We spray steep vineyards and orchards where tractors can't go, and hand crews are slow and get soaked in chemicals. I want our own machine: a heavy-lift hexacopter drone with a liquid tank under it. We're a start-up and need the first few with pilot growers this season, then 60 a year. It carries 20 kg of liquid (call it 20 litres) and delivers at least 4 litres a minute to whatever boom the grower hangs on it. It should hover fully loaded for 5 minutes, with at least 1.7 times its full weight in thrust for gusts. If one motor quits, I want it to come down under control.

It takes off from a flatbed, so open it has to stay within 2.8 m each way. Packed for the van it gets 1.1 by 1.1 m of floor and 1.3 m of height, and one person must be able to pack it without tools. Two people lift it in, so no more than 50 kg with the battery in and the tank empty. It lands on rough grass and needs 130 mm under its belly. It gets dripped on all day and hosed down at night. People fill it from cans with gloves on, so give them an opening of at least 90 mm.

We already own the battery packs and chargers: 14 cells, 51.8 V, 22 Ah, 290 x 170 x 110 mm, 8.4 kg, with a handle on one end. They give 660 A in bursts and have their own 500 A slow fuse. Swapping one in the field can't need tools. Our maker is a general metal and plastics job shop. They can't lay up carbon, and two people will put the drones together with hand tools.

## Design

## What it has to lift

My mass budget is 38 kg with the battery. Without carbon, thin aluminium will bring it nearer 43.3 kg, so I size the lift for 63.3 kg full, or 621 N.

- Loaded hover: 621 / 6 = 104 N a rotor.
- Full thrust: 200 N a rotor.
- Structure: 265 N up at a hub, a third above full thrust.
- Hard landing: 2 g on one skid, 1,240 N on its two struts.

If a motor quits, its opposite is idled. Every other propeller turns the other way, so the four left are two of each hand and their torques cancel. Each must then give 155 N.

## The van sets the rotor size

| Choice | Taken | Rejected, and why |
|---|---|---|
| Disc | 804 mm, motors on an 825 mm radius | 920 mm fills the 2.8 m and hovers on about 13% less power. Its folded tips hang 1,001 mm below the hinge pin, against 828 mm now, and the machine would stand over 1.3 m |
| Folding | Arms drop 90° | Sideways: neighbouring pins are 367 mm apart and a motor is 458 mm from its pin, so an arm laid in along the body would strike the next root. Plug-in arms put contacts in the wet |
| Centre | Two 2.5 mm decks, 106 mm apart | One plate: an arm's 185 N m over 72 mm of width needs about 9 mm at 200 MPa |
| Drive | Direct outrunner | A gearbox adds seals and oil, and hover needs only 4.3 N m |

The discs clear each other by 20 mm in plan. The two side arms lie 48 mm lower than the others. The root clamps have a short and a long side, so the same clamp turned over serves both levels. Folded, the blades lie side by side and hang plumb, with the side arms' tips about 11 mm off the floor.

## A hinge that thrust holds shut

The fixed half has a tongue that reaches over the folding half. Thrust presses the arm up against it, so the tongue is the open stop. A hand-turned collar on an M48 x 2 thread wedges the tongue's tip down, and five turns free it.

At 265 N the hinge takes 265 x 0.458 = 121 N m. Over the 39 mm from pin to tongue tip that is 3.1 kN. The tongue's root sees about 100 MPa (93 N m x 12.4 mm / 11,600 mm⁴), a fifth of 7075's yield of about 500 MPa. But the corner there is drawn sharp, on the side that thrust pulls: it needs a radius, and its fatigue life has to be worked out. The 6 mm pin sees 2.85 kN over two sections of 28 mm², or 50 MPa.

Disc springs on the pin give about 10.6 N m of drag, as much as the level arm's weight asks, so an unlocked arm should just stay off its folded stop, with nothing to spare. Raising it takes (10.6 + 10.6) / 0.458 = 46 N at the pod. The leads cross above the pin in an 18 mm bore.

The 50 x 1.5 mm stub is weakest at its 8.2 mm antenna holes. There 154 N m gives 73 MPa, or about 220 MPa at the hole's edge: under yield, with fatigue still to be summed.

## Rotors and blades

| Axis | Needed | Given |
|---|---|---|
| Rotor, hover at 3,050 rpm | 4.3 N m | 5 N m rated |
| Rotor, full thrust at 4,200 rpm | 8.2 N m | 9 N m peak |
| Rotor, one motor out | 4.3 x 1.5 = 6.5 N m, 74 A | 105 A peak, 120 A controller |
| Blade pivot, against its own weight | 0.2 N m | 1.2 N m of friction |

A 6201 bearing takes the lift. A 6001 floats above it on a wave spring, so the lower bearing never runs unloaded. At 4,200 rpm a blade of 0.11 kg, centred 0.17 m out, pulls 3.6 kN. An aluminium bush moulded into its eye spreads that load.

## Legs, battery and tank

Each strut passes through a socket on the lower deck and ends in a collar in the upper one. In the hard landing, 620 N acts 213 mm outboard of the socket: 132 N m, or 168 MPa in a 28 x 1.5 mm tube. The decks take that moment as a pull and a push of about 1.2 kN.

The battery slides into an open-backed cage, drops between two sills and is strapped. It sits above the tank, so a leak there runs away from it. The tank stands on four pegs between the legs, held by four bolts, and slides out forward. Its filler stands ahead of the cage at 45°.

On its way in, the pack can rest its whole 82 N on the rear rail. Held by the leg bolts alone, 123 mm ahead, the 1.5 mm guard plate under the rail would sag about 15 mm, onto the tank. So two spacers hang the plate from the tray, 46 mm ahead of the rail. The rail then sinks an estimated 2 mm, of the 3.3 mm free under its screws.

The pump (5 L/min) and a twin valve sit on the right leg.

## Keeping water out of the electrics

The body is open below, so everything electric under the canopy is potted or sealed. Two 35 mm² leads feed a potted board with a fuse and a latching plug for each arm. The battery plug is the only hard isolation.

## Materials and processes at 60 a year

| Pieces | Material | Process and what it asks |
|---|---|---|
| Decks, root webs | 7075 | Laser; flat, with tabs and slots |
| Tray, guard plate; cage, door | 6061; 5052 | Laser; the cage is also bent, so its tabs need reliefs |
| Stubs, struts, skids | 7075 tube | Sawn; stubs and struts are drilled in jigs |
| Hinge halves | 7075 | Turned, then milled |
| Root clamps, pods, carriers, bells | 6061 | Milled or turned; bearing seats in one chucking |
| Blades, arm noses and tapers, antenna clamps | PA6-GF30 | Injection moulded; 360 to 720 of a kind a year, draft and even walls |
| Rim, skid tees, tank brackets, battery runners | PA12 | Powder printed; no tooling for odd shapes |
| Canopy | ASA | Vacuum formed, notches routed |
| Tank | HDPE | Rotomoulded; necks turned and welded in |

Stators, magnet rings, controllers, bearings, pump, valve, plugs and radios are bought.

## Building and servicing it

1. Build each motor and arm on the bench, and set the hinge drag there.
2. Screw the clamps to the lower deck, push the arms in and close the frame with the upper deck.
3. Lower the board in through the 148 mm opening. Its 137 mm case comes out the same way.
4. Fit the legs, then the tray from behind and the tank from ahead.
5. Add pump, antennas, canopy and battery. Check each motor's direction, unplug the battery and fit the blades last.

## Check against the brief

| Target | Verdict |
|---|---|
| 20 kg, 1.7 times full weight in thrust | Thrust: 1,200 / 621 = 1.9; to be tested. Carrying 20 kg: missed until the tank has baffles |
| 5 min loaded hover | 80% of 22 Ah at an estimated 175 A is 6 min; to be tested |
| 4 L/min | Pump rated 5; to be tested with a boom |
| One motor out | Thrust and peak torque suffice, but the four rotors left can't steer yaw separately from roll and pitch, and 6.5 N m is over the 5 N m rating, so it must land soon. The flight controller then gives up heading and holds only height, roll and pitch, so it comes down level but may spin; heating and control to be tested |
| Open within 2.8 m | Met: 2.46 x 2.24 m |
| Packed 1.1 x 1.1 x 1.3 m | Met: 0.95 x 0.88 x 1.15 m |
| Packed by one person, no tools | No tools: hand collars, 46 N to raise an arm. That an arm stays up isn't shown even with the hinge drag as set, which only equals the estimated moment of its weight. Missed once the drag has worn, until the hinges have catches |
| 50 kg empty | About 43 kg estimated; to be weighed |
| 130 mm under the belly | Met: 150 mm at the drain cap |
| 90 mm filler | Met: 100 mm |
| Battery swap without tools | Met: a latching plug and two straps, the front one reached through the cage's door |
| Drips and hosing | Sealed parts; to be tested |
| Landing on rough grass | Struts: 168 MPa, a third of yield. The printed tees and collars need a drop test |
| Built by two with hand tools | Only if the maker presses in the shafts, pin spacers and clinch nuts and welds the tank |
| First few this season | Not shown: the maker must give dates for the moulds, and the open points below must be closed in time |

Weak spots:

- **Tank volume.** The tank reaches out to its four bolts and is deeper than it need be. It holds about 54 litres and has no baffles. A level sensor keeps the motors from starting with more than 20 litres, but liquid can slosh. It needs baffles along and across, moulded in with gaps for the dip hose and the level sensor's beam, at the cost of a dearer mould. Their number, depth and draft have still to be worked out with the moulder.
- **Blades.** I estimate 46 MPa beside the bush. Glass-filled nylon needs a long spin test at that, on a stronger motor than the drone's own, which is rated for 5 N m. It must also run wet and over 4,200 rpm, behind a guard; an eye that cracks must grow.
- **Full thrust.** It draws an estimated 560 to 650 A, over the 500 A slow fuse and close to the pack's 660 A. It is for seconds only. The flight controller must time it and throttle back to hover after 10 s, which has yet to be programmed; the plugs' limit at such currents is 30 s. Whether the pack and the motors can hold their peak for 10 s is still to be checked, and if they can't, the time must be shorter.
- **Hinge drag.** It fades as the washers wear and must be reset. The folded stop won't bear a falling arm. Each hinge needs a catch that holds the level arm without its collar until a thumb frees it. Its place, clear of the collar, and its strength, for at least the arm's 10.6 N m, have still to be worked out.

Open points, none of them in the model that follows, and all holding up its release:

- **Before any flight:** the radius at the tongues' roots, the fatigue sums for tongues and stubs, the full-thrust timer, tests of the motor-out mode and of 10 s at full thrust, both tied down, and the blades' long spin test and overspeed run.
- **Before the first loaded flight:** tank baffles and the legs' drop test.
- **Before a grower gets one:** arm catches.

design.py (build123d, millimetres) builds the pieces and their assembly, and ends with product, the parts list, where each made piece names the folder of its shop programs. Its other words: bodies: what moves as one, the first standing still; joins: how the copies of a body hold; joints: a tree, each at 0 in the pose drawn; stops: copies that meet at the end of a range; cables: drawn only; order: each copy with the way it comes from, and how far; show: about six seconds of the product at work; carries: the load of its use; yearly: how many are made in a year; spec: the ratings, loads, sizes and flows of such a product; drives: what moves each axis; tools: tool points with their payload; balances: it walks, flies, swims or balances. Part 1 of 4:

FILE: design.py
"""Heavy-lift folding hexacopter with battery cage and underslung tank. The nose points to +x."""

import functools
import math
from bisect import bisect
from itertools import accumulate

from build123d import *


# ---------------------------------------------------------------- layout
ROTOR_R = 825
ARM_ANGLES = (30, 90, 150, 210, 270, 330)
ARM_Z, ARM_STEP = 895, 48  # the two side arms lie one step lower
SIDE_ARMS, ANTENNA_ARMS = (1, 4), (0, 2, 3, 5)
SPINS = (1, -1, 1, -1, 1, -1)  # every other propeller is of the other hand, to cancel the torque
BLADE_PHASE = 108
PITCH = {3: 0.5, 4: 0.7, 5: 0.8, 6: 1}
CLEAR = {3: 3.4, 4: 4.5, 5: 5.5, 6: 6.6}
GLUE, SPLIT, LEAD_IN = 0.1, 0.3, 0.8  # play of a bonded seat; half the gap of a clamp; chamfer at the mouth of a tube's seat

# ---------------------------------------------------------------- centre frame
DECK_T, CLAMP_NEAR, CLAMP_W, CLAMP_T, CLAMP_SCREW, CLAMP_SLIT = 2.5, 29, 72, 10, 30.5, 2.5
CLAMP_FAR = CLAMP_NEAR + ARM_STEP
FLOOR_Z, ROOF_Z = ARM_Z - CLAMP_FAR, ARM_Z + CLAMP_NEAR
CLAMP_RADII, DECK_R, KEY_HOLE = (92, 164), 171, 4.1  # an M4 screw through the inner clamp keys each arm
ROOT_WEB_T, ROOT_WEB_HOLE, ROOT_WEB_SCREW, ROOT_WEB_TABS, ROOT_WEB_TAB, ROOT_WEB_PLAY = 1.5, 44, -22, 20, 14, 0.3
SOCKET_W, SOCKET_L, SOCKET_H, SOCKET_SHIFT, SOCKET_SCREWS = 42, 46, 30, 3, (15, 17.5)
STAY_D, STAY_FLANGE, STAY_SCREW = 36, 7, 24  # the collar that holds a strut's top in the upper deck
BOARD_R, BOARD_T, BOARD_LIFT, BOARD_SCREW_R, PLUG_R, CAPACITOR_R, CAPACITOR_D = 66, 2, 5, 59, 48, 46, 12.5
BOARD_SCREW_ANGLES, CAPACITOR_ANGLES, AUX_ANGLES = (60, 120, 240, 300), (0, 120, 180, 240), (60, 300)
FEED_Y, FEED_D, MAIN_LEAD_D = 12, 9.5, 12.5  # the battery's leads are 35 mm2
PLUG_SIZE, PLUG_PIN, PLUG_HOLE, AUX_SIZE, AUX_PIN, AUX_HOLE = (14, 25, 28), 5.5, 6, (8, 13, 20), 2.5, 1.8
CASE_BORE, CASE_WALL, CASE_H, CASE_POST_D, CASE_SEAT_D, POST_HOLE, POTTING_H = 134, 1.5, 15, 7, 10, 7.4, 14.5
INLET_X, INLET_SIZE, INLET_SCREW, INLET_PIN, INLET_POLE, INLET_FACE, INLET_TOP, INLET_BARB = -196, (26, 52), 34, 14, 12, -10, 12, 0.8
LEAD_HOLE, LEAD_BORE, LEAD_OFFSET, LEAD_U = 12, 9, 7, 349  # the way of the spray leads through a strut, on either side of its pin and bolt
WELL_D, WELL_WAY_R = 148, 62  # the upper deck is open over the power board, which lifts out in its case
BRIDGE_AT, BRIDGE_H, PILOT_PLATE, PILOT_WINDOW, PILOT_LEG = (42, 73), 12, (60, 64, 2.5), (28, 32), 12
DAMPER_AT, DAMPER_D, DAMPER_H, INERTIA_D, INERTIA_T = (22, 24), 16, 14, 100, 3
RADIO_Y, RADIO_SIZE, UNIT_R, UNIT_SIZE, MAST_H = 125, (48, 46, 20), 128, (50, 36, 16), 105
RADIO_EAR, UNIT_EAR, MAST_EAR, FLANGE_W, FLANGE_T, CLINCH_HOLE = (29, 0), (0, 23), (30, 0), 10, 3, 4.2
UNIT_ANGLES = {"Power module": 30, "Receiver": 180, "Spray controller": 330}  # the compass mast stands in the nose, away from the battery leads

# ---------------------------------------------------------------- arm; x from the hinge pin
STUB_D, STUB_WALL, STUB_FROM = 50, 1.5, 80
FOLD_R, PIN_DROP = 367, 8
PIN_D, PIN_L, PIN_THREAD, PIN_HEAD = 6, 45, (5, 9.5), (10, 4.5)  # ISO 7379 shoulder screw
CHEEK_Y, PIN_SEAT_D, SPRING_SEAT_Y, SPRING_SEAT_D, PIN_SPACER_D = 18.5, 13, 18, 15, 10
DRAG_WASHER, DRAG_SHIM, DRAG_SPRING = (17, 6.2, 0.5), (12, 6, 1.2), (12.5, 6.2, 3.5, 3.6)  # DIN 988; a pack of five nested DIN 2093 A 12.5
SHOE, SHOE_R, SHOE_PLAY, FORK_PLAY = (13, 9, 5), 3, 0.05, 0.5  # the fork is so much wider than the tongue with its washers
RING_D, RING_X, NECK_D, LAND_D, LAND_X, CONE_X, CONE_D = 54, (-21, -14), 44, 52, 27, (35, 43), 49
ROOT_END, ROOT_BORE, WAY_D, TONGUE_W, KNUCKLE_X, ROOT_SCREW_X = -76, 38, 18, 26, 9, -50
TAIL_X, SEAT_X, SLOT_END, SLOT_PLAY, SLOT_R = -11, 16, 48.6, 0.2, 5.5
THREAD_D, THREAD_P, THREAD_X, RELIEF_D = 48, 2, (50, 80), 45
SPIGOT_D, SPIGOT_END, SPIGOT_BORE, SPIGOT_FROM, TUBE_SCREW_X = 42, 196, 35, 58, 174
COLLAR_D, COLLAR_L, COLLAR_RIBS, FLUTE_W, FLUTE_DEEP, COLLAR_NUT, COLLAR_BORE, COLLAR_TRAVEL = 66, 55, 24, 4, 2, (11, 35), 49.4, 10
TAPER_X, TAPER_D, TAPER_TAIL, SEAL_X, SEAL_ROOT, SEAL_W = (101, 160), (48.5, 48.9), 200, 85, 46, 2.7
BOX_W, BOX_R, BOX_WALL, BOX_END = 50, 13, 1.5, 378
MOTOR_X = ROTOR_R - FOLD_R

# ---------------------------------------------------------------- pod and motor; z from the top of the pod
POD_D, POD_T, POD_NECK_W, POD_NECK_X, POD_BLEND, POD_TONGUE_X, NOSE_L, NOSE_WALL = 118, 20, 56, -103, 40, -135, 16, 2.5
NOSE_BLISTER = (384, (16, 11, 12))  # x and half axes of the blister that runs from the arm's nose toward the motor
POD_ROOM_D, POD_ROOF, COVER_D, COVER_T, COVER_PCD, COVER_BOSS_D = 108, 3, 114, 1.5, 107, 9
POD_POCKET, DRAIN_D, DRAINS = ((-100, -62), (-24, -3)), 2.5, 4
POD_WAY_D, POD_WAY_Y, POD_SCREW_Y, POD_SCREW_X = 13, 7, -7, (-112, -126)
MOTOR_PCD, LEAD_X, LEAD_D, LEAD_WAY_D, PHASE_PCD, PILOT_D = 50, 37.5, 14, 19, 6.6, 38
ESC_SIZE, ESC_X, ESC_SCREW, ESC_FLANGE, HEAT_PAD_T, HEAT_PAD_FREE = (58, 60, 12), -11, 25, 4, 1, 1.2
BEND, PHASE_FAN, TERMINAL_X, TERMINAL_Z, TERMINAL_DEEP, CHANNEL_W = 15, 28, 30, -11.5, 5.5, 9.5  # the bend of a 10 AWG lead, and the terminals of the phases
EYE_D, EYE_T, BARREL_D, BARREL_L = 8.5, 1, 6, 8  # ring terminal M4 for 6 mm2
CARRIER_D, CARRIER_H, CARRIER_WELL, CARRIER_FLOOR, FINS, FIN_GAP, FIN_H, FIN_ROOT = 104, 16, 90, 3, 48, 3, 14, 48
BOSS_D, BOSS_H, STEP_D, POST_D, POST_H = 60, 12, 44, 40, 40
# Bearings: outside, width, outside of the inner ring, and ball. A 6201 below locates the rotor, and a 6001 floats above it
BEARING_ID, LOWER_BEARING, UPPER_BEARING, BEARING_Z, BEARING_STEP, FLOAT_GAP = 12, (32, 10, 18.5, 6), (28, 8, 17.1, 4.8), (4, 30), 25, 0.4
PRELOAD_SPRING, BEARING_SHIM = (27.5, 23.5), (32, 22, 1)  # DIN 988
SHIM_RELIEF = (32.8, 1.2)  # a groove at the shoulder of the lower seat, so that the square-edged shim lies flat on it
CIRCLIP_T, CIRCLIP_W, CIRCLIP_GROOVE, CREEP_GROOVE, CREEP_Z, CREEP_CORD = 1.2, 3.2, (33.7, 1.3), (30.4, 2.1), 34, 1.5  # DIN 472 32 x 1.2; O-ring 28 x 1.5
STATOR_D, STATOR_Z, STATOR_SLOTS, MAGNETS = 95, (17.5, 33.5), 36, 42
BELL_D, BELL_TOP, BELL_ROOF, RING_ID, RING_Z, BELL_SKIRT = 105, 52, 3, 101, (17, 38), 96
RING_LUG_W, RING_LUG_H, RING_LINE_Z = 16, 3, 22
RING_LUG_R, RING_PLAY, RING_SPIGOT = 1, 0.06, 4
VENTS, VENT_H, VENT_D, VENT_R, SPOKE_LINE, SPOKE_ENDS = 6, 8, 50, 62, (1.5, 0.3), (22, 48)
BELL_HUB_D, BELL_HUB_Z, SPACER_D, SHAFT_HEAD, RETAINER_T, HUB_PCD = 40, 42, 16, (20, 3), 2.5, 30
HUB_Z, HUB_W, HUB_FOOT_D, PIVOT_X, PIVOT_D, HUB_CAP_T, HUB_WAIST = (56, 64), 40, 40, 32, 12, 6, 20
LUG_D, LUG_T, WASHER_D, WASHER_T = 32, 16, 30, 0.5
BLADE_SPRING = (25, 12.2, 0.7, 1)  # DIN 2093 C 25: outside, bore, thickness and fitted height
HUB_END, STOP_H, HUB_SCREW_Z, POST_IN = (38, 17), 9, 62, 1.5
LUG_Z = HUB_Z[1] + WASHER_T + LUG_T / 2
HUB_TOP = LUG_Z + LUG_T / 2 + WASHER_T + BLADE_SPRING[3]
# Blade stations: distance from the pivot, leading edge, chord, pitch angle, thickness, height of the leading edge.
# A blade stands above its eye's line, so that its own pull cancels the thrust's moment. At 4200 rpm it pulls 3.6 kN: 24 MPa in the shank and 46 beside the bush.
BLADE = [(7, 12.5, 26, 0, 10.6, 0), (20, 14, 29, 3, 10.2, 0.7), (34, 15.5, 37, 11, 9.2, 3), (50, 16.5, 48, 19, 8.2, 6.3), (72, 18, 67, 22, 6.8, 9.7), (98, 19, 77, 21, 6, 11.9), (130, 19, 75, 18, 5.7, 12.8),
         (175, 18, 68, 15, 5.1, 13), (235, 16, 57, 12.5, 4.2, 13), (295, 14, 44, 10.5, 3.2, 13), (345, 12, 32, 9, 2.4, 12.8), (370, 10, 24, 8, 2, 12.6)]
ROOT_RIBS = [((12, 1), (36, 10, 6.4)), ((28, 4), (22, 8, 9))]  # centres and half axes of the spindle that runs from the eye into the blade, and of the oval boss on it
# Narrow grooves under the shank, along its pull, keep the walls mouldable: y, and x and z of the floor at each end
BLADE_GROOVES, GROOVE_SLOT, EYE_BUSH_D = [(8, (11.5, 1), (78, 6.2)), (2, (14, 2.5), (84, 4.7)), (-4, (13.5, 1.2), (88, 2.8)), (-10.5, (11, -1.6), (86, 0.4))], 1.8, 20
BOSS_GROOVES, BOSS_SLOT = [(8, (20, 4.2), (36, 4.8)), (2, (19, 5.2), (37, 5.4))], 1.4  # two of them go deeper under the boss

# ---------------------------------------------------------------- antennas
ANTENNA_R, ANTENNA_L, SADDLE_L, SADDLE_D, SADDLE_EAR, TOWER_W, TOWER_H, EAR_T, NIPPLE_D = 243, 194, 62, 58, 36, 30, 54, 5, 8
WINDOW_W, WINDOW_Z = 22, (32, 50)

# ---------------------------------------------------------------- canopy and rim
CANOPY_Z, CANOPY_WALL, RIM_Z, RIM_WALL, LIP_H = 871, 2, 825, 2.5, 10
RIM_SEAM_Z, LINE_W, LINE_DEEP = 865, 0.8, 0.4  # fine seams on the rim, the arms and the magnet rings
# Canopy levels: height, half width and half length of the dome; nose, tail and half width of the spine.
CANOPY = [(CANOPY_Z, 200.5, 202.5, 197, 285, 110), (892, 199.2, 201.2, 196, 283.5, 109), (925, 197.4, 199.4, 194.5, 281.5, 107.5), (946, 192, 197, 193.3, 279.5, 106), (964, 175, 193, 192.3, 277, 105),
          (981, 146, 188, 191.3, 273, 103.5), (1003, 112, 180, 190, 265, 101), (1035, 84, 160, 186.5, 242, 94), (1058, 68, 135, 178, 203, 86), (1072, 54, 105, 164, 152, 75),
          (1080, 36, 75, 134, 95, 52), (1083, 16, 34, 70, 42, 20)]
# Floor of the recess along the crown: x, z.
RECESS = [(-275, 998), (-225, 1034), (-165, 1058), (-90, 1072), (0, 1076), (90, 1076), (142, 1068), (170, 1048), (202, 995)]
RECESS_W, RECESS_FLARE, RECESS_ROUND = 22, 20, {-2: 2, -1: 20}  # toward the nose the floor rises so much at its sides, and so ends in a round
SKIRT_Z, SEAM_W, SEAM_H = CANOPY[2][0], 5, 0.7  # the dome's four panels lie sunk between the skirt and the seams
NOTCH_W, NOTCH_R, NOTCH_Z = 84, 5, {True: 903, False: 922}
RIM_TABS = [(120, 138), (182, 0), (-250, 0)]

# ---------------------------------------------------------------- legs; u along the strut from the skid's axis
LEG_D, LEG_WALL, LEAN, STRUT_X, TRACK, STRUT_U = 28, 1.5, 15, 77, 736, (15, 950)
SKID_L, SLEEVE_D, SLEEVE_L, SLEEVE_BORE = 848, 50, 242, 25
SKID_Z = SLEEVE_D / 2
BAND_D, TEE_L, TEE_H, TEE_EARS, PINCH_W = 35, 58, 50, ((21.5, 44), (22, 22)), 12
RUNG_U, RUNG_H, RUNG_WEB_H, STRAP_U, STRAP_H, WEB_T, WEB_SCREW_X, VALVE_SCREW_X = 248, 30, 22, (328, 370), 18, 4, 51, 19
BRACKET_U, BRACKET_H, PEG_D, PEG_WALL, PEG_Z, PEG_Y, CROSS_U = 400, 38, 16, 2, 390, (203, 244), 836
PEG_BOLT_Y, PEG_SEAT_L, SADDLE_WASHER, TANK_NUT = 215, 18, (18, 3), (18, 2, 8, 15)
SPRING_PIN_D, TEE_PIN_U, CROSS_HOLE = 4, 33, 5.1  # pins through the tees and the tank brackets, and the bolt through the socket
LEG_SEAT = LEG_D + 0.2  # the slit clamps slide on freely
TRAY_CLAMP_U, TRAY_CLAMP_H, TRAY_BOLT_Y = 573, 26, 188

# ---------------------------------------------------------------- trays, cage and battery
TRAY_Z, TRAY_T, TRAY_GAP, GUARD_T, TRAY_X, TRAY_W, WING_Y = 579, 3, 14, 1.5, (-160, 168.5), 268, 198
GUARD_Z = TRAY_Z - TRAY_T - TRAY_GAP
CAGE_X, CAGE_W, CAGE_H, CAGE_T, CAGE_BEND, TAB_X, TAB_W, TAB_L = (-152, 167), 240, 193, 1.5, 2, (-106, -48, 48, 106), 14, 14
TAB_SCREW_Y = CAGE_W / 2 + 9
SLOT_W, SLOT_PITCH, SIDE_WINDOW = 10, 21, ((124, 161), (675, 712))
DOOR_W = 224  # narrower than the cage, to swing between the antennas
DOOR_X, DOOR_GAP, DOOR_PIN_X, HINGE_Y, HINGE_SCREWS, SILL_T, SILL_SCREW_Y = CAGE_X[1], 1.5, 172, 92, (9, 10), 10, 60
LATCH_Y, LATCH_Z, LATCH_WINDOW, LATCH_SCREW, LATCH_THROW = 52, 727, (22, 50), 31, 7
RAIL_X, RAIL_L, RAIL_W, RAIL_SCREW_Y = -200, 380, 16, 180
HANGER_X, HANGER_Y, HANGER_D = -154, 109, 8  # the spacers that hang the guard plate's rear from the tray, clear of the pack's way in
RAIL_TOP = (190, 25)  # its middle is as high as the sills of the battery's runners
BATTERY, STRAP_X, WEBBING = (290, 170, 110), 105, (25, 1.5)
PAD_L, PAD_Y, PAD_T, PAD_SILL, PAD_PLAY, PAD_SCREWS = 320, (66, 90), 2, 7.5, 1, ((-140, 0, 140), 95)

# ---------------------------------------------------------------- tank
TANK_WALL, TANK_R, TANK_EDGE, TANK_TOP, BELT_Z, BELLY_R, KEEL_W, KEEL_Z, KEEL_X = 3, 7, 6, 555, (415, 435), 199, 104, 181, (-150, 89)
BELT_PLAN = [(231, 144), (131, 232), (-232, 232), (-268, 196)]
TOP_PLAN = [(209, 150), (143, 210), (-222, 210), (-250, 182)]
GROOVE_Y, GROOVE_W, LEDGE_Z = 194, 46, 439
CHEEK_W, CHEEK_REACH, CHEEK_FOOT = (108, 74), 21, 320  # the blend on each side of the neck
BUSH_D, BUSH_BORE, BUSH_FOOT_D = 16, 10, 19  # the bolts' sleeves through the belt
FILLER_AT, FILLER_TILT, FILLER_W, SPOUT_D, SUMP_X = (293, 0, 541), 45, 158, 136, 12
# Necks: hole in the tank, flange, thread, pitch, height, bore, and the outside of the cap.
FILLER_NECK, SUMP_NECK = (108, 126, 120, 4, 38, 100, 150), (60, 80, 72, 3, 25, 54, 86)
CAP_FLATS, CAP_LIFT, CAP_TURNS, CAP_ROOF, GASKET_T, GASKET_GAP = 145, 4, 3, 4, 2, 1.7
SENSOR_X, SENSOR_D, SENSOR_H, VENT_CUP = -70, 30, 16, (30, 26, 8)
PORT_X, PORT_Y, PORT_Z, PORT_D, PORT_HOLE, BARB_SEAT, BREATHER_D = 24, -116, 286, 44, 28, 22, 4
HOSE_BORE, HOSE_D, HOSE_GRIP, BARB_D, BARB_L, CLIP_W = 10, 15, 13, 11, 20, 6

UP, DOWN, AHEAD, BACK, LEFT, RIGHT = (0, 0, 1), (0, 0, -1), (1, 0, 0), (-1, 0, 0), (0, 1, 0), (0, -1, 0)
CUT = Mode.SUBTRACT
LOW = (Align.CENTER, Align.CENTER, Align.MIN)


# ================================================================ features
def polar(r, angle):
    return r * math.cos(math.radians(angle)), r * math.sin(math.radians(angle))


def circle_of(d, count, start=0):
    """Centres on a bolt circle."""
    return [polar(d / 2, start + 360 * k / count) for k in range(count)]


def four(x, y):
    return [(x, y), (-x, y), (-x, -y), (x, -y)]


def rod(d, start, way, length, mode=Mode.ADD):
    add(Solid.make_cylinder(d / 2, length, Plane(start, z_dir=way)), mode=mode)


def hole(d, start, way, depth):
    rod(d, start, way, depth, CUT)


def tapped(d, start, way, depth):
    """A blind thread, drilled three pitches deeper."""
    hole(d, start, way, depth)
    hole(d - PITCH[d], start, way, depth + 3 * PITCH[d])


def block(xs, ys, zs, mode=Mode.ADD):
    (x0, x1), (y0, y1), (z0, z1) = sorted(xs), sorted(ys), sorted(zs)
    add(Solid.make_box(x1 - x0, y1 - y0, z1 - z0, Plane((x0, y0, z0))), mode=mode)


def both(half):
    return -half, half


def outline(points, plane=Plane.XY):
    """A polygon; a third number rounds that corner."""
    face = Face(Wire.make_polygon([p[:2] for p in points]))
    for x, y, *r in points:
        if r and r[0]:
            face = face.fillet_2d(r[0], [min(face.vertices(), key=lambda v: math.hypot(v.X - x, v.Y - y))])
    return plane * face


def turned(points, axis=Axis.Z, mode=Mode.ADD):
    """Revolves a half section of (diameter, place along the axis)."""
    flat = [(d / 2, s) if axis == Axis.Z else (s, d / 2) for d, s in points]
    revolve(outline(flat, Plane.XZ), axis, mode=mode)


def tube_bore(d, start, way, length, lead=LEAD_IN):
    """A seat for a tube, with a lead-in at each mouth."""
    r = d / 2
    section = outline([(0, 0), (r + lead, 0), (r, lead), (r, length - lead), (r + lead, length), (0, length)], Plane.XZ)
    add(Plane(start, z_dir=way) * Solid.revolve(section, 360, Axis.Z), mode=CUT)


def inset(points, by):
    """The polygon, given anticlockwise, with each side moved in."""
    out = []
    for a, b, c in zip(points[-1:] + points[:-1], points, points[1:] + points[:1]):
        u, v = (Vector(*b[:2]) - Vector(*a[:2])).normalized(), (Vector(*c[:2]) - Vector(*b[:2])).normalized()
        k = by / (1 + u.dot(v))
        out.append((b[0] - (u.Y + v.Y) * k, b[1] + (u.X + v.X) * k))
    return out


def mirrored(half):
    """The whole outline from its +y half, given from nose to tail."""
    return list(half) + [(x, -y, *r) for x, y, *r in half[::-1]]


def through(rows, count):
    """Rows between the given ones, on curves that never overshoot them."""
    rates = [[v - u for u, v in zip(a, b)] for a, b in zip(rows, rows[1:])]
    slopes = [rates[0], *([2 * p * q / (p + q) if p * q > 0 else 0 for p, q in zip(a, b)] for a, b in zip(rates, rates[1:])), rates[-1]]
    steps = [(k, i / count) for k in range(len(rates)) for i in range(count)] + [(len(rates) - 1, 1)]
    return [[(1 + 2 * t) * (1 - t) ** 2 * a + t * (1 - t) ** 2 * p + t * t * (3 - 2 * t) * b + t * t * (t - 1) * q
             for a, b, p, q in zip(rows[k], rows[k + 1], slopes[k], slopes[k + 1])] for k, t in steps]


def strut_y(z):
    return TRACK / 2 - (z - SKID_Z) * math.tan(math.radians(LEAN))


def arm_z(k):
    return ARM_Z - ARM_STEP * (k in SIDE_ARMS)


# ================================================================ canopy and rim
def canopy_ring(z, wide, long, nose, tail, spine, count=28):
    """One level of the canopy: a round dome and a long spine, blended where they meet."""
    def reach(t):
        c, s = math.cos(t), abs(math.sin(t))
        dome = (abs(c / long) ** 2.35 + (s / wide) ** 2.35) ** (-1 / 2.35)
        n, beam = (3.6, spine) if c > 0 else (2.6, (0.88 + 0.12 * s ** 6) * spine)
        ridge = (abs(c / (nose if c > 0 else tail)) ** n + (s / beam) ** n) ** (-1 / n)
        blend = (0.08 + 0.3 * max(c, 0) * s) * max(dome, ridge)
        return max(dome, ridge) + max(blend - abs(dome - ridge), 0) ** 3 / (6 * blend ** 2)
    half = []
    for first in (0, math.pi / 2):
        fine = [Vector(reach(t) * math.cos(t), reach(t) * math.sin(t), z) for t in (first + k * math.pi / 600 for k in range(301))]
        run = [0, *accumulate((b - a).length for a, b in zip(fine, fine[1:]))]
        for s in (run[-1] * k / (count // 2) for k in range(count // 2)):
            i = bisect(run, s) - 1
            half.append(fine[i] + (fine[i + 1] - fine[i]) * ((s - run[i]) / (run[i + 1] - run[i])))
    return half + [fine[-1]] + [Vector(p.X, -p.Y, z) for p in half[:0:-1]]


def loop(points, seams=()):
    """A smooth closed curve through the points, in four stretches; between them it may rise to the crests of seams."""
    n, step, gap = len(points), len(points) // 4, SEAM_W / 2 * bool(seams)
    way = lambda i: (points[(i + 1) % n] - points[i - 1]) / 2
    edges = []
    for k in range(0, n, step):
        end = (k + step) % n
        stretch = [points[k] + way(k).normalized() * gap, *points[k + 1:k + step], points[end] - way(end).normalized() * gap]
        curve = Edge.make_spline(stretch, [way(k), way(end)], parameters=list(range(step + 1)), scale=False)
        edges += [Edge.make_line(seams[k // step], stretch[0]), curve, Edge.make_line(stretch[-1], seams[end // step])] if seams else [curve]
    return Wire(edges)


@functools.cache
def canopy_body(wall=0.0):
    """The canopy's skin, or the room a wall further in, running on below the edge."""
    skirt = [2 * a - b for a, b in zip(*CANOPY[:2])]
    rings = [canopy_ring(*row) for row in through([skirt, *CANOPY], 3)]
    last, n, step = len(rings) - 1, len(rings[0]), [ring[0].Z for ring in rings].index(SKIRT_Z)
    normal = lambda j, i: (rings[j][(i + 1) % n] - rings[j][i - 1]).cross(rings[min(j + 1, last)][i] - rings[max(j - 1, 0)][i]).normalized()

    def level(j, sunk, z=None):
        spot = lambda i, by: (p := rings[j][i] - normal(j, i) * by) + Vector(0, 0, z - p.Z if z else 0)
        return loop([spot(i, wall + sunk) for i in range(n)], [spot(i, wall + sunk - SEAM_H) for i in range(0, n, n // 4)])
    band = [level(0, 0, skirt[0] - wall), *[level(j, 0) for j in range(1, step)], level(step, 0, SKIRT_Z)]
    dome = [level(step, SEAM_H, SKIRT_Z + SEAM_W / 2), *[level(j, SEAM_H) for j in range(step + 1, last)], level(last, SEAM_H, CANOPY[-1][0] - wall - SEAM_H)]
    hood = Solid.make_loft(band).fuse(Solid.make_loft([band[-1], dome[0]], ruled=True), Solid.make_loft(dome)).solids()[0]
    flat = RECESS_W + 0.33 * wall

    def section(y, lift):
        lifts = [lift - wall + RECESS_ROUND.get(k - len(RECESS), 0) * min(abs(y) / flat, 1) ** 2 for k in range(len(RECESS))]
        edge = Edge.make_spline([(x + by * a, y, z + by * b) for (x, z), (a, b), by in zip(RECESS, recess_normals(), lifts)], parameters=[0, *accumulate(map(math.dist, RECESS, RECESS[1:]))])
        return Wire([edge, *Wire.make_polygon([edge @ 1, (260, y, 1120), (-320, y, 1120), edge @ 0], close=False).edges()])
    floor = Solid.make_loft([section(y, 0) for y in (-flat, 0, flat)])
    flanks = [Solid.make_loft([section(side * flat, 0), section(side * (flat + RECESS_FLARE), 14)], ruled=True) for side in both(1)]
    return hood.cut(floor.fuse(*flanks)).solids()[0]


def recess_normals():
    ends = [(RECESS[max(k - 1, 0)], RECESS[min(k + 1, len(RECESS) - 1)]) for k in range(len(RECESS))]
    return [((a[1] - b[1]) / math.dist(a, b), (b[0] - a[0]) / math.dist(a, b)) for a, b in ends]


def arm_notches():
    gap = lambda top: outline([(-NOTCH_W / 2, 800), (NOTCH_W / 2, 800), (NOTCH_W / 2, top, NOTCH_R), (-NOTCH_W / 2, top, NOTCH_R)], Plane.YZ.offset(150))
    add([Solid.extrude(Rot(0, 0, angle) * gap(NOTCH_Z[k in SIDE_ARMS]), (*polar(130, angle), 0)) for k, angle in enumerate(ARM_ANGLES)], mode=CUT)


def make_canopy():
    skin, room = canopy_body(), canopy_body(CANOPY_WALL)
    with BuildPart() as canopy:
        add(skin)
        add(room, mode=CUT)
        block(both(400), both(400), (700, CANOPY_Z), CUT)
        arm_notches()
    return canopy.part


def rim_plan(by, z):
    """The canopy's lower edge, moved in."""
    return Face(loop([Vector(x, y, z) for x, y in inset([(p.X, p.Y) for p in canopy_ring(*CANOPY[0])], by)]))


@functools.cache
def rim_ring():
    """The band under the canopy, with its bead and the tongue that is bonded inside the canopy."""
    up, inner, tongue = (0, 0, 1), CANOPY_WALL + 0.7, CANOPY_WALL + 0.7 + RIM_WALL
    edge = [p.X for p in canopy_ring(*CANOPY[0])]
    with BuildPart() as seam:
        extrude(rim_plan(-1, RIM_SEAM_Z - LINE_W / 2), LINE_W, up)
        extrude(rim_plan(LINE_DEEP, RIM_Z), 60, up, mode=CUT)
    with BuildPart() as rim:
        extrude(rim_plan(-1.5, RIM_Z), LIP_H, up)
        extrude(rim_plan(0, RIM_Z + LIP_H), CANOPY_Z - GLUE - RIM_Z - LIP_H, up)
        extrude(rim_plan(inner, CANOPY_Z - 1), LIP_H, up)
        extrude(rim_plan(tongue, RIM_Z - 1), 60, up, mode=CUT)
        extrude(rim_plan(RIM_WALL, RIM_Z - 1), CANOPY_Z - RIM_Z - 4, up, mode=CUT)
        add(seam.part, mode=CUT)
        for x, side in zip((min(edge), max(edge)), both(1)):
            block((x - side * 2 * LINE_DEEP, x + side), both(LINE_W / 2), (RIM_Z + LIP_H, CANOPY_Z), CUT)
        arm_notches()
    return rim.part


def rim_segment(x, y):
    """The stretch of the band between two arms, with a foot that stands on the lower deck."""
    band = min(rim_ring().solids(), key=lambda s: math.hypot(s.center().X - x, s.center().Y - y))
    angle, r = math.degrees(math.atan2(y, x)), math.hypot(x, y)
    with BuildPart() as segment:
        extrude(Rot(0, 0, angle) * outline([(r - 7, -8, 6), (r + 50, -8), (r + 50, 8), (r - 7, 8, 6)], Plane.XY.offset(RIM_Z + 1)), 8, (0, 0, 1))
        extrude(rim_plan(1, RIM_Z), 20, (0, 0, 1), mode=Mode.INTERSECT)
        rod(12, (x, y, FLOOR_Z), (0, 0, 1), 12)
        add(band)
        hole(5, (x, y, FLOOR_Z), (0, 0, 1), 10)  # for a heat-set insert
    return segment.part


def make_rim_corner_a():
    return rim_segment(*RIM_TABS[0])


def make_rim_corner_b():
    with BuildPart() as corner:
        add(mirror(make_rim_corner_a(), Plane.XZ, mode=Mode.PRIVATE))
    return corner.part


def make_rim_nose():
    return rim_segment(*RIM_TABS[1])


def make_rim_tail():
    return rim_segment(*RIM_TABS[2])


# ================================================================ tank
FILLER = Plane(FILLER_AT, x_dir=(0, 1, 0), z_dir=(math.sin(math.radians(FILLER_TILT)), 0, math.cos(math.radians(FILLER_TILT))))


def creases(solid, hollow, where=lambda p: True):
    """The sharp inside or outside edges; where picks them by their middles."""
    faces, found = {}, []
    for face in solid.faces():
        for edge in face.edges():
            faces.setdefault(edge, []).append((face, edge))
    for (first, edge), (second, _) in (pair for pair in faces.values() if len(pair) == 2):
        if where(edge @ 0.5):
            a, b = first.normal_at(edge @ 0.5), second.normal_at(edge @ 0.5)
            if a.get_angle(b) > 20 and (a.cross(b).dot(edge % 0.5) < 0) == hollow:
                found.append(edge)
    return found


def tank_hull(wall):
    """A faceted shoulder on a belt, over a round belly with a keel; its ends slope in."""
    r, (low, high), nose, tail = TANK_R - wall, BELT_Z, BELT_PLAN[0][0], BELT_PLAN[-1][0]
    plan = lambda half, z: outline([(*p, r + 5) for p in inset(mirrored(half), wall)], Plane.XY.offset(z))
    with BuildPart() as shoulder:
        loft([plan(BELT_PLAN, high), plan(TOP_PLAN, TANK_TOP - wall)], ruled=True)
        fillet(shoulder.edges().group_by(Axis.Z)[-1], r)
    with BuildSketch(Plane.YZ) as across:
        with Locations((0, low)):
            Circle(BELLY_R - wall)
        add(outline([(-300, low + wall), (300, low + wall), (300, 700), (-300, 700)]))
        add(outline([(wall - KEEL_W / 2, low), (wall - KEEL_W / 2, KEEL_Z + wall, r), (KEEL_W / 2 - wall, KEEL_Z + wall, r), (KEEL_W / 2 - wall, low)]))
        fillet([v for v in across.vertices() if abs(math.hypot(v.X, v.Y - low) - BELLY_R + wall) < 0.01 and v.Y < low + wall + 0.01], TANK_EDGE + wall)
    run = lambda x0, x1, z: (x0 + (x1 - x0) * (z - KEEL_Z) / (low - KEEL_Z), z)
    side = inset([run(KEEL_X[0], tail, 100), run(KEEL_X[1], nose, 100), run(KEEL_X[1], nose, 500), run(KEEL_X[0], tail, 500)], wall)
    with BuildPart() as belly:
        extrude(across.sketch, 300, both=True)
        extrude(outline(side, Plane.XZ), 400, both=True, mode=Mode.INTERSECT)
        extrude(plan(BELT_PLAN, 100), high - 100, (0, 0, 1), mode=Mode.INTERSECT)
    hull = shoulder.part.fuse(belly.part).solids()[0]
    return hull.fillet(TANK_EDGE - wall, creases(hull, False))


def tank_neck(wall):
    """The block that carries the filler out ahead of the cage."""
    corner = lambda across, along: (FILLER.origin + FILLER.y_dir * across + FILLER.z_dir * along)
    chin, foot = corner(-70, -12), corner(-70, -260)
    brow = chin + FILLER.y_dir * ((TANK_TOP - 1 - chin.Z) / FILLER.y_dir.Z)
    side = inset([(foot.X, foot.Z), (chin.X, chin.Z), (brow.X, brow.Z), (foot.X, brow.Z)], wall)
    with BuildPart() as neck:
        extrude(outline(side, Plane.XZ), FILLER_W / 2 - wall, both=True)
        fillet(neck.edges().filter_by(Axis((0, 0, 0), FILLER.z_dir)), 34 - wall)
        fillet(neck.faces().sort_by(Axis((0, 0, 0), FILLER.z_dir))[-1].edges(), 9 - wall)
    with BuildPart() as spout:
        rod(SPOUT_D - 2 * wall, corner(0, -wall), -FILLER.z_dir, 110)
        fillet(spout.edges().filter_by(GeomType.CIRCLE), 4.5 - wall)
    whole = neck.part.fuse(spout.part).solids()[0]
    return whole.fillet(1 + wall, creases(whole, True, lambda p: p.Z < TANK_TOP - 2 - wall))


def rounded_pocket(d, start, way, depth, radius):
    section = outline([(0, 0), (d / 2, 0, radius), (d / 2, depth), (0, depth)], Plane.XZ)
    return Plane(start, z_dir=way) * Solid.revolve(section, 360, Axis.Z)


def tank_groove(wall):
    """Room for a strut, down to a ledge on the belt."""
    w, back = GROOVE_W / 2 + wall, GROOVE_Y - wall
    with BuildPart() as groove:
        extrude(outline([(3 - w, back, 10 + wall), (w - 3, back, 10 + wall), (w + 2, 260), (-w - 2, 260)], Plane.XY.offset(LEDGE_Z - wall)), 200, (0, 0, 1))
        fillet([e for e in groove.edges().group_by(Axis.Z)[0] if e.center().Y < 259], 1 + wall)
    return groove.part


def neck_cheeks(wall):
    """Blends the neck into the nose, down over the belt, and runs out on the belly."""
    (wide, narrow), reach, nose = CHEEK_W, CHEEK_REACH, BELT_PLAN[0][0]
    foot = KEEL_X[1] + (nose - KEEL_X[1]) * (CHEEK_FOOT - KEEL_Z) / (BELT_Z[0] - KEEL_Z)
    fronts = [(foot - 1, CHEEK_FOOT), (nose + reach, BELT_Z[0] + wall / 3), (nose + reach, BELT_Z[1]), (TOP_PLAN[0][0] + reach - 3, TANK_TOP - 11 - wall / 2), (TOP_PLAN[0][0] + 4, TANK_TOP - 2 - wall)]
    back = narrow + (wide - narrow) * (reach + 8) / reach
    with BuildPart() as cheeks:
        loft([outline(mirrored([(x - 1.2 * wall, narrow), (x - 1.2 * wall - reach - 8, back)]), Plane.XY.offset(z)) for x, z in fronts], ruled=True)
    return cheeks.part


@functools.cache
def tank_body(wall=0.0):
    hull, neck, cheeks, groove = tank_hull(wall), tank_neck(wall), neck_cheeks(wall), tank_groove(wall)
    with BuildPart() as body:
        add(hull)
        add(neck)
        add(cheeks)
        add([Rot(0, 0, turn) * Pos(x, 0, 0) * groove for turn in (0, 180) for x in both(STRUT_X + 3)], mode=CUT)
        fillet(creases(body.solid(), False, lambda p: abs(p.Y) > GROOVE_Y - 10 and p.Z > BELT_Z[1]), 5 - wall)
        add(rounded_pocket(PORT_D + 2 * wall, (PORT_X, PORT_Y + wall, PORT_Z), (0, -1, 0), 80, 2 + wall), mode=CUT)
        fillet(creases(body.solid(), False, lambda p: abs(p.X) < 110 and KEEL_Z + 50 < p.Z < BELT_Z[0] - 5), 4.5 - wall)
    return body.part


def make_tank():
    outer, room = tank_body(), tank_body(TANK_WALL)
    with BuildPart() as tank:
        add(outer)
        add(room, mode=CUT)
        hole(FILLER_NECK[0], FILLER.origin + FILLER.z_dir, -FILLER.z_dir, 8)
        hole(SUMP_NECK[0], (SUMP_X, 0, KEEL_Z - 1), (0, 0, 1), 8)
        hole(PORT_HOLE, (PORT_X, PORT_Y - 1, PORT_Z), (0, 1, 0), 8)
        hole(PORT_HOLE, (SENSOR_X, 0, KEEL_Z - 1), UP, 8)  # for the level sensor
        for x, y in four(STRUT_X, PEG_BOLT_Y):
            hole(BUSH_D, (x, y, BELT_Z[0] - 1), UP, LEDGE_Z - BELT_Z[0] + 2)
    return tank.part


# ================================================================ blades
def blade_frame(row):
    """Leading edge, and the ways along and across the chord, of one station."""
    x, lead, chord, pitch, thick, height = row
    c, s = math.cos(math.radians(pitch)), math.sin(math.radians(pitch))
    return Vector(x, lead, height), Vector(0, -c, -s) * chord, Vector(0, -s, c)


def blade_skin(row, side):
    """The upper or lower curve of a cambered aerofoil, from its round nose to its blunt trailing edge."""
    nose, chord, up = blade_frame(row)
    thick, camber = row[4], 0.035 * chord.length * min(row[3] / 7, 1)
    half = lambda t: 5 * thick * (0.2969 * t ** 0.5 - 0.126 * t - 0.3516 * t ** 2 + 0.2843 * t ** 3 - 0.1036 * t ** 4) + 0.4 * t
    points = [nose + chord * t + up * (4 * camber * t * (1 - t) + side * half(t)) for t in ((k / 6) ** 2 for k in range(7))]
    return Edge.make_spline(points, parameters=list(range(7)))


def blade_section(row):
    upper, lower = blade_skin(row, 1), blade_skin(row, -1)
    return Wire([upper, Edge.make_line(upper @ 1, lower @ 1), lower])


def blade_foil():
    return Solid.make_loft([blade_section(row) for row in BLADE])


def blade_lug(mode=Mode.ADD):
    """A barrel-sided eye, which draws from both halves of the mould."""
    r, h = LUG_D / 2, LUG_T / 2
    with BuildSketch(Plane.XZ) as half:
        with BuildLine():
            ThreePointArc((r - 1, -h), (r, 0), (r - 1, h))
            Polyline((r - 1, h), (0, h), (0, -h), (r - 1, -h))
        make_face()
    revolve(half.sketch, Axis.Z, mode=mode)


def blister(centre, halves):
    """The upper half of a spindle along x, from x = 0 on."""
    spindle = scale(Solid.make_sphere(1).rotate(Axis.Y, 90), halves, mode=Mode.PRIVATE)
    return Pos(*centre) * (spindle & Solid.make_box(500, 60, 20, Plane((-centre[0], -30, 0))))


def blade_groove(y, near, far, width=GROOVE_SLOT):
    """A drafted slot with a sloping floor."""
    def slot(wide, drop):
        a, b = (Vector(x, y, z - drop) for x, z in (near, far))
        with BuildSketch(Plane((a + b) / 2, x_dir=b - a, z_dir=(b - a).cross(Vector(LEFT)))) as sketch:
            SlotCenterToCenter((b - a).length, wide)
        return sketch.sketch.wire()
    return Solid.make_loft([slot(width, 0), slot(width + 0.5, 14)], ruled=True)


def blade_shape(hand):
    """The eye is a solid ring, moulded round its bush."""
    foil, spindles = blade_foil(), [blister(*rib) for rib in ROOT_RIBS]
    grooves = [blade_groove(*groove) for groove in BLADE_GROOVES] + [blade_groove(*groove, BOSS_SLOT) for groove in BOSS_GROOVES]
    with BuildPart() as blade:
        blade_lug()
    with BuildPart() as whole:
        add(blade.part.rotate(Axis.Z, 180))
        add(foil)
        add(spindles)
        Hole(EYE_BUSH_D / 2)
        add(grooves, mode=CUT)
    return whole.part if hand > 0 else whole.part.mirror(Plane.XZ)


# The two blades of a propeller are paired by weight, to 0.1 g, and balanced on their hub.
def make_blade_ccw():
    with BuildPart() as blade:
        add(blade_shape(1))
    return blade.part


def make_blade_cw():
    with BuildPart() as blade:
        add(blade_shape(-1))
    return blade.part


EYE_BORE = PIVOT_D + 0.2
EYE_BUSH = [(EYE_BORE + 0.6, -LUG_T / 2), (EYE_BORE, 0.3 - LUG_T / 2), (EYE_BORE, LUG_T / 2 - 0.3), (EYE_BORE + 0.6, LUG_T / 2)]


def make_blade_bush():
    """Spreads the post's load over the eye, and carries the squeeze of the disc spring, under which nylon would creep."""
    with BuildPart() as bush:
        turned(EYE_BUSH + [(EYE_BUSH_D, z) for z in both(LUG_T / 2)[::-1]])
    return bush.part


def clamp_screw_places(arms=range(6)):
    return [polar(math.hypot(r, y), ARM_ANGLES[k] + math.degrees(math.atan2(y, r))) for k in arms for r in CLAMP_RADII for y in both(CLAMP_SCREW)]


def socket_screw_places():
    y = strut_y(FLOOR_Z) - SOCKET_SHIFT
    return [(x + dx, side * y + dy) for x, side in four(STRUT_X, 1) for dx, dy in four(*SOCKET_SCREWS)]


def rim_screw_places():
    return four(*RIM_TABS[0]) + RIM_TABS[1:]


def board_screw_places():
    return [polar(BOARD_SCREW_R, a) for a in BOARD_SCREW_ANGLES]


def ears(ear):
    return [ear, (-ear[0], -ear[1])]


def unit_screw_places():
    """In the flanges of the two radios, the three small units and the mast."""
    small = [tuple((Rot(0, 0, a) * Pos(UNIT_R + x, y)).position)[:2] for a in UNIT_ANGLES.values() for x, y in ears(UNIT_EAR)]
    return four(RADIO_EAR[0], RADIO_Y) + small + [(UNIT_R + x, y) for x, y in ears(MAST_EAR)]


def key_screw_places(arms):
    return [polar(CLAMP_RADII[0], ARM_ANGLES[k]) for k in arms]


def stay_screw_places():
    return [(x + dx, y) for x, y in four(STRUT_X, strut_y(ROOF_Z + DECK_T)) for dx in both(STAY_SCREW)]


def round_holes(d, places):
    with Locations(*places):
        Circle(d / 2, mode=CUT)


def deck_windows(arms):
    for k in arms:
        with Locations(Rot(0, 0, ARM_ANGLES[k]) * Pos(sum(CLAMP_RADII) / 2, 0)):
            RectangleRounded(46, 40, 10, mode=CUT)


def deck_slots():
    """For the tabs of the root webs."""
    with Locations(*[Rot(0, 0, a) * Pos(sum(CLAMP_RADII) / 2 + x, y) for a in ARM_ANGLES for x, y in four(ROOT_WEB_TABS, (CLAMP_W + ROOT_WEB_T) / 2)]):
        Rectangle(ROOT_WEB_TAB + ROOT_WEB_PLAY, ROOT_WEB_T + ROOT_WEB_PLAY, mode=CUT)


def make_lower_deck():
    """The floor of the body. Spray and wash water pass between it and the rim, so all that is electric under the canopy is potted or sealed."""
    shoulder = [(168, 52, 6), (130, 120, 6), (130, 144, 8), (100, 156, 6), (100, 178, 11), (54, 178, 6), (42, 172, 6)]
    with BuildPart() as deck:
        with BuildSketch():
            add(outline(mirrored([(190, 10, 6), *shoulder, *[(-x, y, r) for x, y, r in shoulder[::-1]], (-212, 46, 6), (-258, 10, 6)])))
            deck_slots()
            round_holes(CLEAR[4], clamp_screw_places() + key_screw_places(SIDE_ARMS) + socket_screw_places() + rim_screw_places())
            round_holes(CLINCH_HOLE, board_screw_places())
            round_holes(CLEAR[3], [(INLET_X, y) for y in both(INLET_SCREW)])
            round_holes(LEG_D + 3, four(STRUT_X, strut_y(FLOOR_Z - DECK_T / 2)))
            with Locations((INLET_X, 0)):
                RectangleRounded(INLET_SIZE[0] + 0.6, INLET_SIZE[1] + 2 * INLET_BARB + 0.6, 1, mode=CUT)
        extrude(amount=DECK_T)
    return deck.part


def make_upper_deck():
    shoulder = [(168, 52, 6), (129, 120, 6), (102, 135, 6), (92, 153, 10), (39, DECK_R, 6)]
    with BuildPart() as deck:
        with BuildSketch():
            add(outline(mirrored([*shoulder, *[(-x, y, r) for x, y, r in shoulder[::-1]]])))
            deck_windows([k for k in ANTENNA_ARMS if ARM_ANGLES[k] not in UNIT_ANGLES.values()])
            deck_slots()
            Circle(WELL_D / 2, mode=CUT)
            round_holes(STAY_D + 0.2, four(STRUT_X, strut_y(ROOF_Z + DECK_T)))
            round_holes(CLEAR[4], clamp_screw_places() + key_screw_places(ANTENNA_ARMS))
            round_holes(CLEAR[3], stay_screw_places() + four(*BRIDGE_AT))
            round_holes(CLINCH_HOLE, unit_screw_places())
        extrude(amount=DECK_T)
    return deck.part


CLAMP_BORE = STUB_D + 0.15
CLAMP_THREADS = [(CLAMP_SCREW, -CLAMP_SLIT / 2, -1), (-CLAMP_SCREW, CLAMP_NEAR, -1), (CLAMP_SCREW, -CLAMP_FAR, 1), (-CLAMP_SCREW, -CLAMP_FAR, 1)]


def clamp_outline():
    return outline([(x, y, 1) for x, y in ((-CLAMP_W / 2, -CLAMP_FAR), (CLAMP_W / 2, -CLAMP_FAR), (CLAMP_W / 2, CLAMP_NEAR), (-CLAMP_W / 2, CLAMP_NEAR))])

def make_root_clamp():
    """A post between the decks, slit on one side of its bore; the thread in its crown takes the arm's key screw."""
    half = CLAMP_W / 2
    with BuildPart() as clamp:
        with BuildSketch():
            add(clamp_outline())
            with Locations((0, -52)):
                RectangleRounded(48, 38, 9, mode=CUT)
            with Locations((half, 0)):
                Rectangle(half, CLAMP_SLIT, mode=CUT)
        extrude(amount=CLAMP_T / 2, both=True)
        tube_bore(CLAMP_BORE, (0, 0, -CLAMP_T / 2), UP, CLAMP_T)
        hole(4, (0, 0, 0), LEFT, CLAMP_NEAR)
        hole(CLEAR[4], (CLAMP_SCREW, 0, 0), (0, 1, 0), CLAMP_NEAR)
        for x, y, way in CLAMP_THREADS:
            tapped(4, (x, y, 0), (0, way, 0), 10)
        for side in both(1):
            tapped(5, (side * half, ROOT_WEB_SCREW, 0), (-side, 0, 0), 10)
    return clamp.part


def make_root_web():
    """Joins an arm's two clamps, and leads the arm's bending moment into the decks by its tabs; its edges stand clear, so the clamps can close."""
    apart = CLAMP_RADII[1] - CLAMP_RADII[0]
    with BuildPart() as web:
        with BuildSketch():
            with Locations((0, (CLAMP_NEAR - CLAMP_FAR) / 2)):
                RectangleRounded(apart + CLAMP_T, CLAMP_NEAR + CLAMP_FAR - 1, 2)
                with Locations(*[(x, 0) for x in both(ROOT_WEB_TABS)]):
                    RectangleRounded(ROOT_WEB_TAB, CLAMP_NEAR + CLAMP_FAR + 2 * DECK_T, LEAD_IN)
                Circle(ROOT_WEB_HOLE / 2, mode=CUT)
            round_holes(5.1, [(x, ROOT_WEB_SCREW) for x in both(apart / 2)])
        extrude(amount=ROOT_WEB_T / 2, both=True)
    return web.part


STRUT_WAY = Vector(0, -math.sin(math.radians(LEAN)), math.cos(math.radians(LEAN)))
SOCKET_U, SOCKET_BORE, SOCKET_MOUTH = (FLOOR_Z - SKID_Z) / STRUT_WAY.Z, LEG_D + 0.15, 4.5  # the socket's bore is eased for this length


def make_leg_socket():
    """The strut passes through, dry, and its cross bolt carries the weight."""
    bore = SOCKET_BORE
    with BuildPart() as socket:
        with BuildSketch():
            with Locations((0, -SOCKET_SHIFT)):
                RectangleRounded(SOCKET_W, SOCKET_L, 6)
        extrude(amount=SOCKET_H)
        hole(bore, STRUT_WAY * -10, STRUT_WAY, 60)
        hole(bore + 2 * LEAD_IN, STRUT_WAY * SOCKET_MOUTH, -STRUT_WAY, 15)
        add(Solid.make_cone(bore / 2 + LEAD_IN, bore / 2, LEAD_IN, Plane(STRUT_WAY * SOCKET_MOUTH, z_dir=STRUT_WAY)), mode=CUT)
        hole(5, STRUT_WAY * (CROSS_U - SOCKET_U) - Vector(SOCKET_W / 2, 0, 0), (1, 0, 0), SOCKET_W)
        for x, y in four(*SOCKET_SCREWS):
            tapped(4, (x, y - SOCKET_SHIFT, 0), (0, 0, 1), 10)
    return socket.part


def make_strut_collar():
    """Holds the strut's top in the upper deck, so that a side load on the skid reaches the two decks as a pull and a push in their planes."""
    with BuildPart() as collar:
        with BuildSketch():
            Circle(STAY_D / 2 + 1.5)
            SlotCenterToCenter(2 * STAY_SCREW, 10)
            round_holes(CLEAR[3], [(x, 0) for x in both(STAY_SCREW)])
        extrude(amount=STAY_FLANGE)
        turned([(0, -DECK_T - 1), (STAY_D - 1, -DECK_T - 1), (STAY_D, -DECK_T - 0.5), (STAY_D, 0), (0, 0)])
        hole(LEG_D + 0.2, STRUT_WAY * -12, STRUT_WAY, 30)
        add(Solid.make_cone(LEG_D / 2 + 2, LEG_D / 2, 12, Plane(STRUT_WAY * -11, z_dir=STRUT_WAY)), mode=CUT)
    return collar.part


def make_power_board():
    with BuildPart() as board:
        with BuildSketch():
            Circle(BOARD_R)
            round_holes(POST_HOLE, board_screw_places())
            round_holes(FEED_D, [(0, y) for y in both(FEED_Y)])
            for d, angles, apart in ((PLUG_HOLE, ARM_ANGLES, PLUG_PIN), (AUX_HOLE, AUX_ANGLES, AUX_PIN)):  # for the pins of the sockets
                round_holes(d, [Rot(0, 0, a) * Pos(PLUG_R, y) for a in angles for y in both(apart)])
        extrude(amount=BOARD_T)
    return board.part


def make_board_case():
    """The power board lies on its four seats and is potted in it. The screws pass through the posts, so case and board are changed as one, from above."""
    outer = CASE_BORE + 2 * CASE_WALL
    with BuildPart() as case:
        turned([(0, 0), (outer, 0), (outer, CASE_H), (CASE_BORE + 1, CASE_H), (CASE_BORE, CASE_H - 0.5), (CASE_BORE, CASE_WALL), (0, CASE_WALL)])
        for x, y in board_screw_places():
            rod(CASE_SEAT_D, (x, y, 0), UP, BOARD_LIFT)
            rod(CASE_POST_D, (x, y, 0), UP, CASE_H)
            hole(CLEAR[3], (x, y, 0), UP, CASE_H)
    return case.part


def make_pilot_plate():
    """Bridges the well and carries the dampers; with its four screws out, a hand reaches every plug on the power board."""
    with BuildPart() as plate:
        with BuildSketch():
            RectangleRounded(*PILOT_PLATE[:2], DAMPER_D / 2)
            for near, far in zip(four(*DAMPER_AT), four(*BRIDGE_AT)):
                SlotArc(Edge.make_line(near, far), PILOT_LEG)
            RectangleRounded(*PILOT_WINDOW, 6, mode=CUT)
            round_holes(CLEAR[3], four(*DAMPER_AT) + four(*BRIDGE_AT))
        extrude(amount=PILOT_PLATE[2])
    return plate.part


def make_inertia_plate():
    """With the flight controller it puts 245 g on four dampers of 0.8 N/mm: 18 Hz upright and 23 at most in rocking, against rotors that turn at 41 to 70 Hz."""
    with BuildPart() as plate:
        with BuildSketch():
            Circle(INERTIA_D / 2)
            round_holes(CLEAR[3], four(*DAMPER_AT))
        extrude(amount=INERTIA_T)
    return plate.part


def stub(leads):
    with BuildPart() as tube:
        with BuildSketch(Plane.YZ.offset(STUB_FROM - FOLD_R)):
            Circle(STUB_D / 2)
            Circle(STUB_D / 2 - STUB_WALL, mode=CUT)
        extrude(amount=FOLD_R + RING_X[0] - STUB_FROM)
        hole(CLEAR[4], (ROOT_SCREW_X, 0, 0), (0, 0, -1), STUB_D)
        hole(KEY_HOLE, (CLAMP_RADII[0] - FOLD_R, 0, 0), UP if leads else DOWN, STUB_D)  # sets the motor upright and at its radius
        if leads:  # for the nipples of the antenna clamps
            hole(NIPPLE_D + 0.2, (ANTENNA_R - FOLD_R, 0, -STUB_D), (0, 0, 1), 2 * STUB_D)
    return tube.part


def make_antenna_stub():
    return stub(True)


def make_side_stub():
    return stub(False)


ROOT_D = STUB_D - 2 * STUB_WALL - GLUE
LOCK_PROFILE = [(NECK_D, LAND_X), (LAND_D, LAND_X), (LAND_D, CONE_X[0]), (CONE_D, CONE_X[1])]
ROOT_OUTSIDE = [(ROOT_D - 2, ROOT_END), (ROOT_D, ROOT_END + 1), (ROOT_D, RING_X[0]), (RING_D - 2, RING_X[0]), (RING_D, RING_X[0] + 1), (RING_D, RING_X[1] - 1), (RING_D - 2, RING_X[1]), (NECK_D, RING_X[1]), *LOCK_PROFILE]
ROOT_INSIDE = [(ROOT_BORE + 2, ROOT_END), (ROOT_BORE, ROOT_END + 1), (ROOT_BORE, RING_X[0] - 9), (WAY_D + 4, RING_X[0] - 7), (WAY_D, RING_X[0] - 5), (WAY_D, CONE_X[1])]
KNUCKLE_BACK, PIN_PLAY, FORK_Y, CONE_RELIEF = -8, 0.03, TONGUE_W / 2 + DRAG_WASHER[2], 0.3
FORK = (-FORK_Y - FORK_PLAY, FORK_Y)


def lead_in(x, y, into, size=LEAD_IN):
    """Chamfers the upright edge at x, y; into gives the signs of the ways in which the metal lies."""
    a, b = into
    extrude(outline([(x - a, y - b), (x + a * (size + 1), y - b), (x - a, y + b * (size + 1))]), 40, both=True, mode=CUT)


def make_hinge_root():
    """The fixed half: a bonded spigot, and a tongue that reaches over the folding half as its open stop."""
    with BuildPart() as root:
        turned(ROOT_OUTSIDE + ROOT_INSIDE[::-1], Axis.X)
        for side in (1, -1):
            block((RING_X[1], 60), (side * TONGUE_W / 2, side * 40), both(40), CUT)
            lead_in(CONE_X[1], side * TONGUE_W / 2, (-1, -side))
        block((KNUCKLE_X, 60), both(40), (-40, 0), CUT)
        block((KNUCKLE_BACK, 60), both(WAY_D / 2), (-40, 0), CUT)
        hole(PIN_SPACER_D, (0, -20, -PIN_DROP), LEFT, 40)  # reamed for the pin's spacer
        hole(4, (ROOT_SCREW_X, 0, 0), (0, 0, -1), 30)
    return root.part


ARM_LOCK = [LOCK_PROFILE[0], *[(d - CONE_RELIEF, x) for d, x in LOCK_PROFILE[1:]]]  # under the tongue's cone, so that the collar squeezes the tongue first
ARM_OUTSIDE = [(NECK_D - 5, TAIL_X), (NECK_D, TAIL_X + 2.5), *ARM_LOCK, (RELIEF_D, CONE_X[1]), (RELIEF_D, THREAD_X[0]), (THREAD_D, THREAD_X[0]), (THREAD_D, THREAD_X[1] - 1.5), (RELIEF_D, THREAD_X[1]),
               (SPIGOT_D - GLUE, THREAD_X[1]), (SPIGOT_D - GLUE, SPIGOT_END - 1), (SPIGOT_D - GLUE - 2, SPIGOT_END)]
ARM_INSIDE = [(WAY_D, TAIL_X), (WAY_D, SPIGOT_FROM - 1.2), (WAY_D + 4, SPIGOT_FROM), (SPIGOT_BORE, SPIGOT_FROM), (SPIGOT_BORE, SPIGOT_END)]


def tongue_slot():
    half = TONGUE_W / 2 + SLOT_PLAY
    return outline([(-30, -half), (SLOT_END, -half, SLOT_R), (SLOT_END, half, SLOT_R), (-30, half)])


def shoe_outline(play=0.0):
    return outline([(x, y, SHOE_R + play / 2) for x, y in four((SHOE[0] + play) / 2, (SHOE[1] + play) / 2)])


def make_hinge_arm():
    """The folding half: two cheeks, a seat for the tongue, the collar's thread and a bonded spigot."""
    with BuildPart() as arm:
        turned(ARM_OUTSIDE + ARM_INSIDE[::-1], Axis.X)
        block((-20, SEAT_X), FORK, both(40), CUT)
        for y, side in zip(FORK, both(1)):
            lead_in(TAIL_X, y, (1, side))
        extrude(tongue_slot(), 40, (0, 0, 1), mode=CUT)
        turned([(0, SEAT_X), (WAY_D + 4, SEAT_X), (WAY_D, SEAT_X + 1.2), (0, SEAT_X + 1.2)], Axis.X, CUT)  # eases the mouth for the leads
        hole(PIN_D, (0, 0, -PIN_DROP), LEFT, NECK_D)  # one cheek carries the pin's shoulder, and the other the shoe on it
        hole(PIN_SEAT_D, (0, CHEEK_Y, -PIN_DROP), LEFT, NECK_D)
        extrude(Plane((0, 0, -PIN_DROP), x_dir=AHEAD, z_dir=RIGHT) * shoe_outline(SHOE_PLAY), NECK_D, RIGHT, mode=CUT)
        hole(SPRING_SEAT_D, (0, -SPRING_SEAT_Y, -PIN_DROP), RIGHT, NECK_D)
        hole(3, (TUBE_SCREW_X, 0, 0), (0, 0, -1), 30)
    return arm.part


def make_friction_shoe():
    """Slides in the window of one cheek without turning. The disc springs press it, the tongue and the other cheek together, and follow the washers' wear."""
    with BuildPart() as shoe:
        extrude(shoe_outline(), SHOE[2], UP)
        hole(PIN_D, (0, 0, 0), UP, SHOE[2])
    return shoe.part


SPACER_PRESS = PIN_SPACER_D + 0.03
SPACER_OUTSIDE = [(PIN_SPACER_D - 0.8, 0), (SPACER_PRESS, 0.5), (SPACER_PRESS, TONGUE_W - 0.5), (PIN_SPACER_D - 0.8, TONGUE_W)]


def make_pin_spacer():
    """Pressed flush through both knuckles of the tongue: it is the pin's bearing, and the leads pass over it."""
    with BuildPart() as spacer:
        turned([(PIN_D + 0.6, 0), *SPACER_OUTSIDE, (PIN_D + 0.6, TONGUE_W), (PIN_D, TONGUE_W - 0.3), (PIN_D, 0.3)])
    return spacer.part


def collar_flutes():
    """The section of the fluted extrusion."""
    r, step, gap = COLLAR_D / 2, 360 / COLLAR_RIBS, math.degrees(FLUTE_W / COLLAR_D)
    return [polar(radius, k * step + turn) for k in range(COLLAR_RIBS) for radius, turn in ((r, -gap), (r - FLUTE_DEEP, -gap / 2), (r - FLUTE_DEEP, gap / 2), (r, gap))]


CONE_L = CONE_X[1] - CONE_X[0]
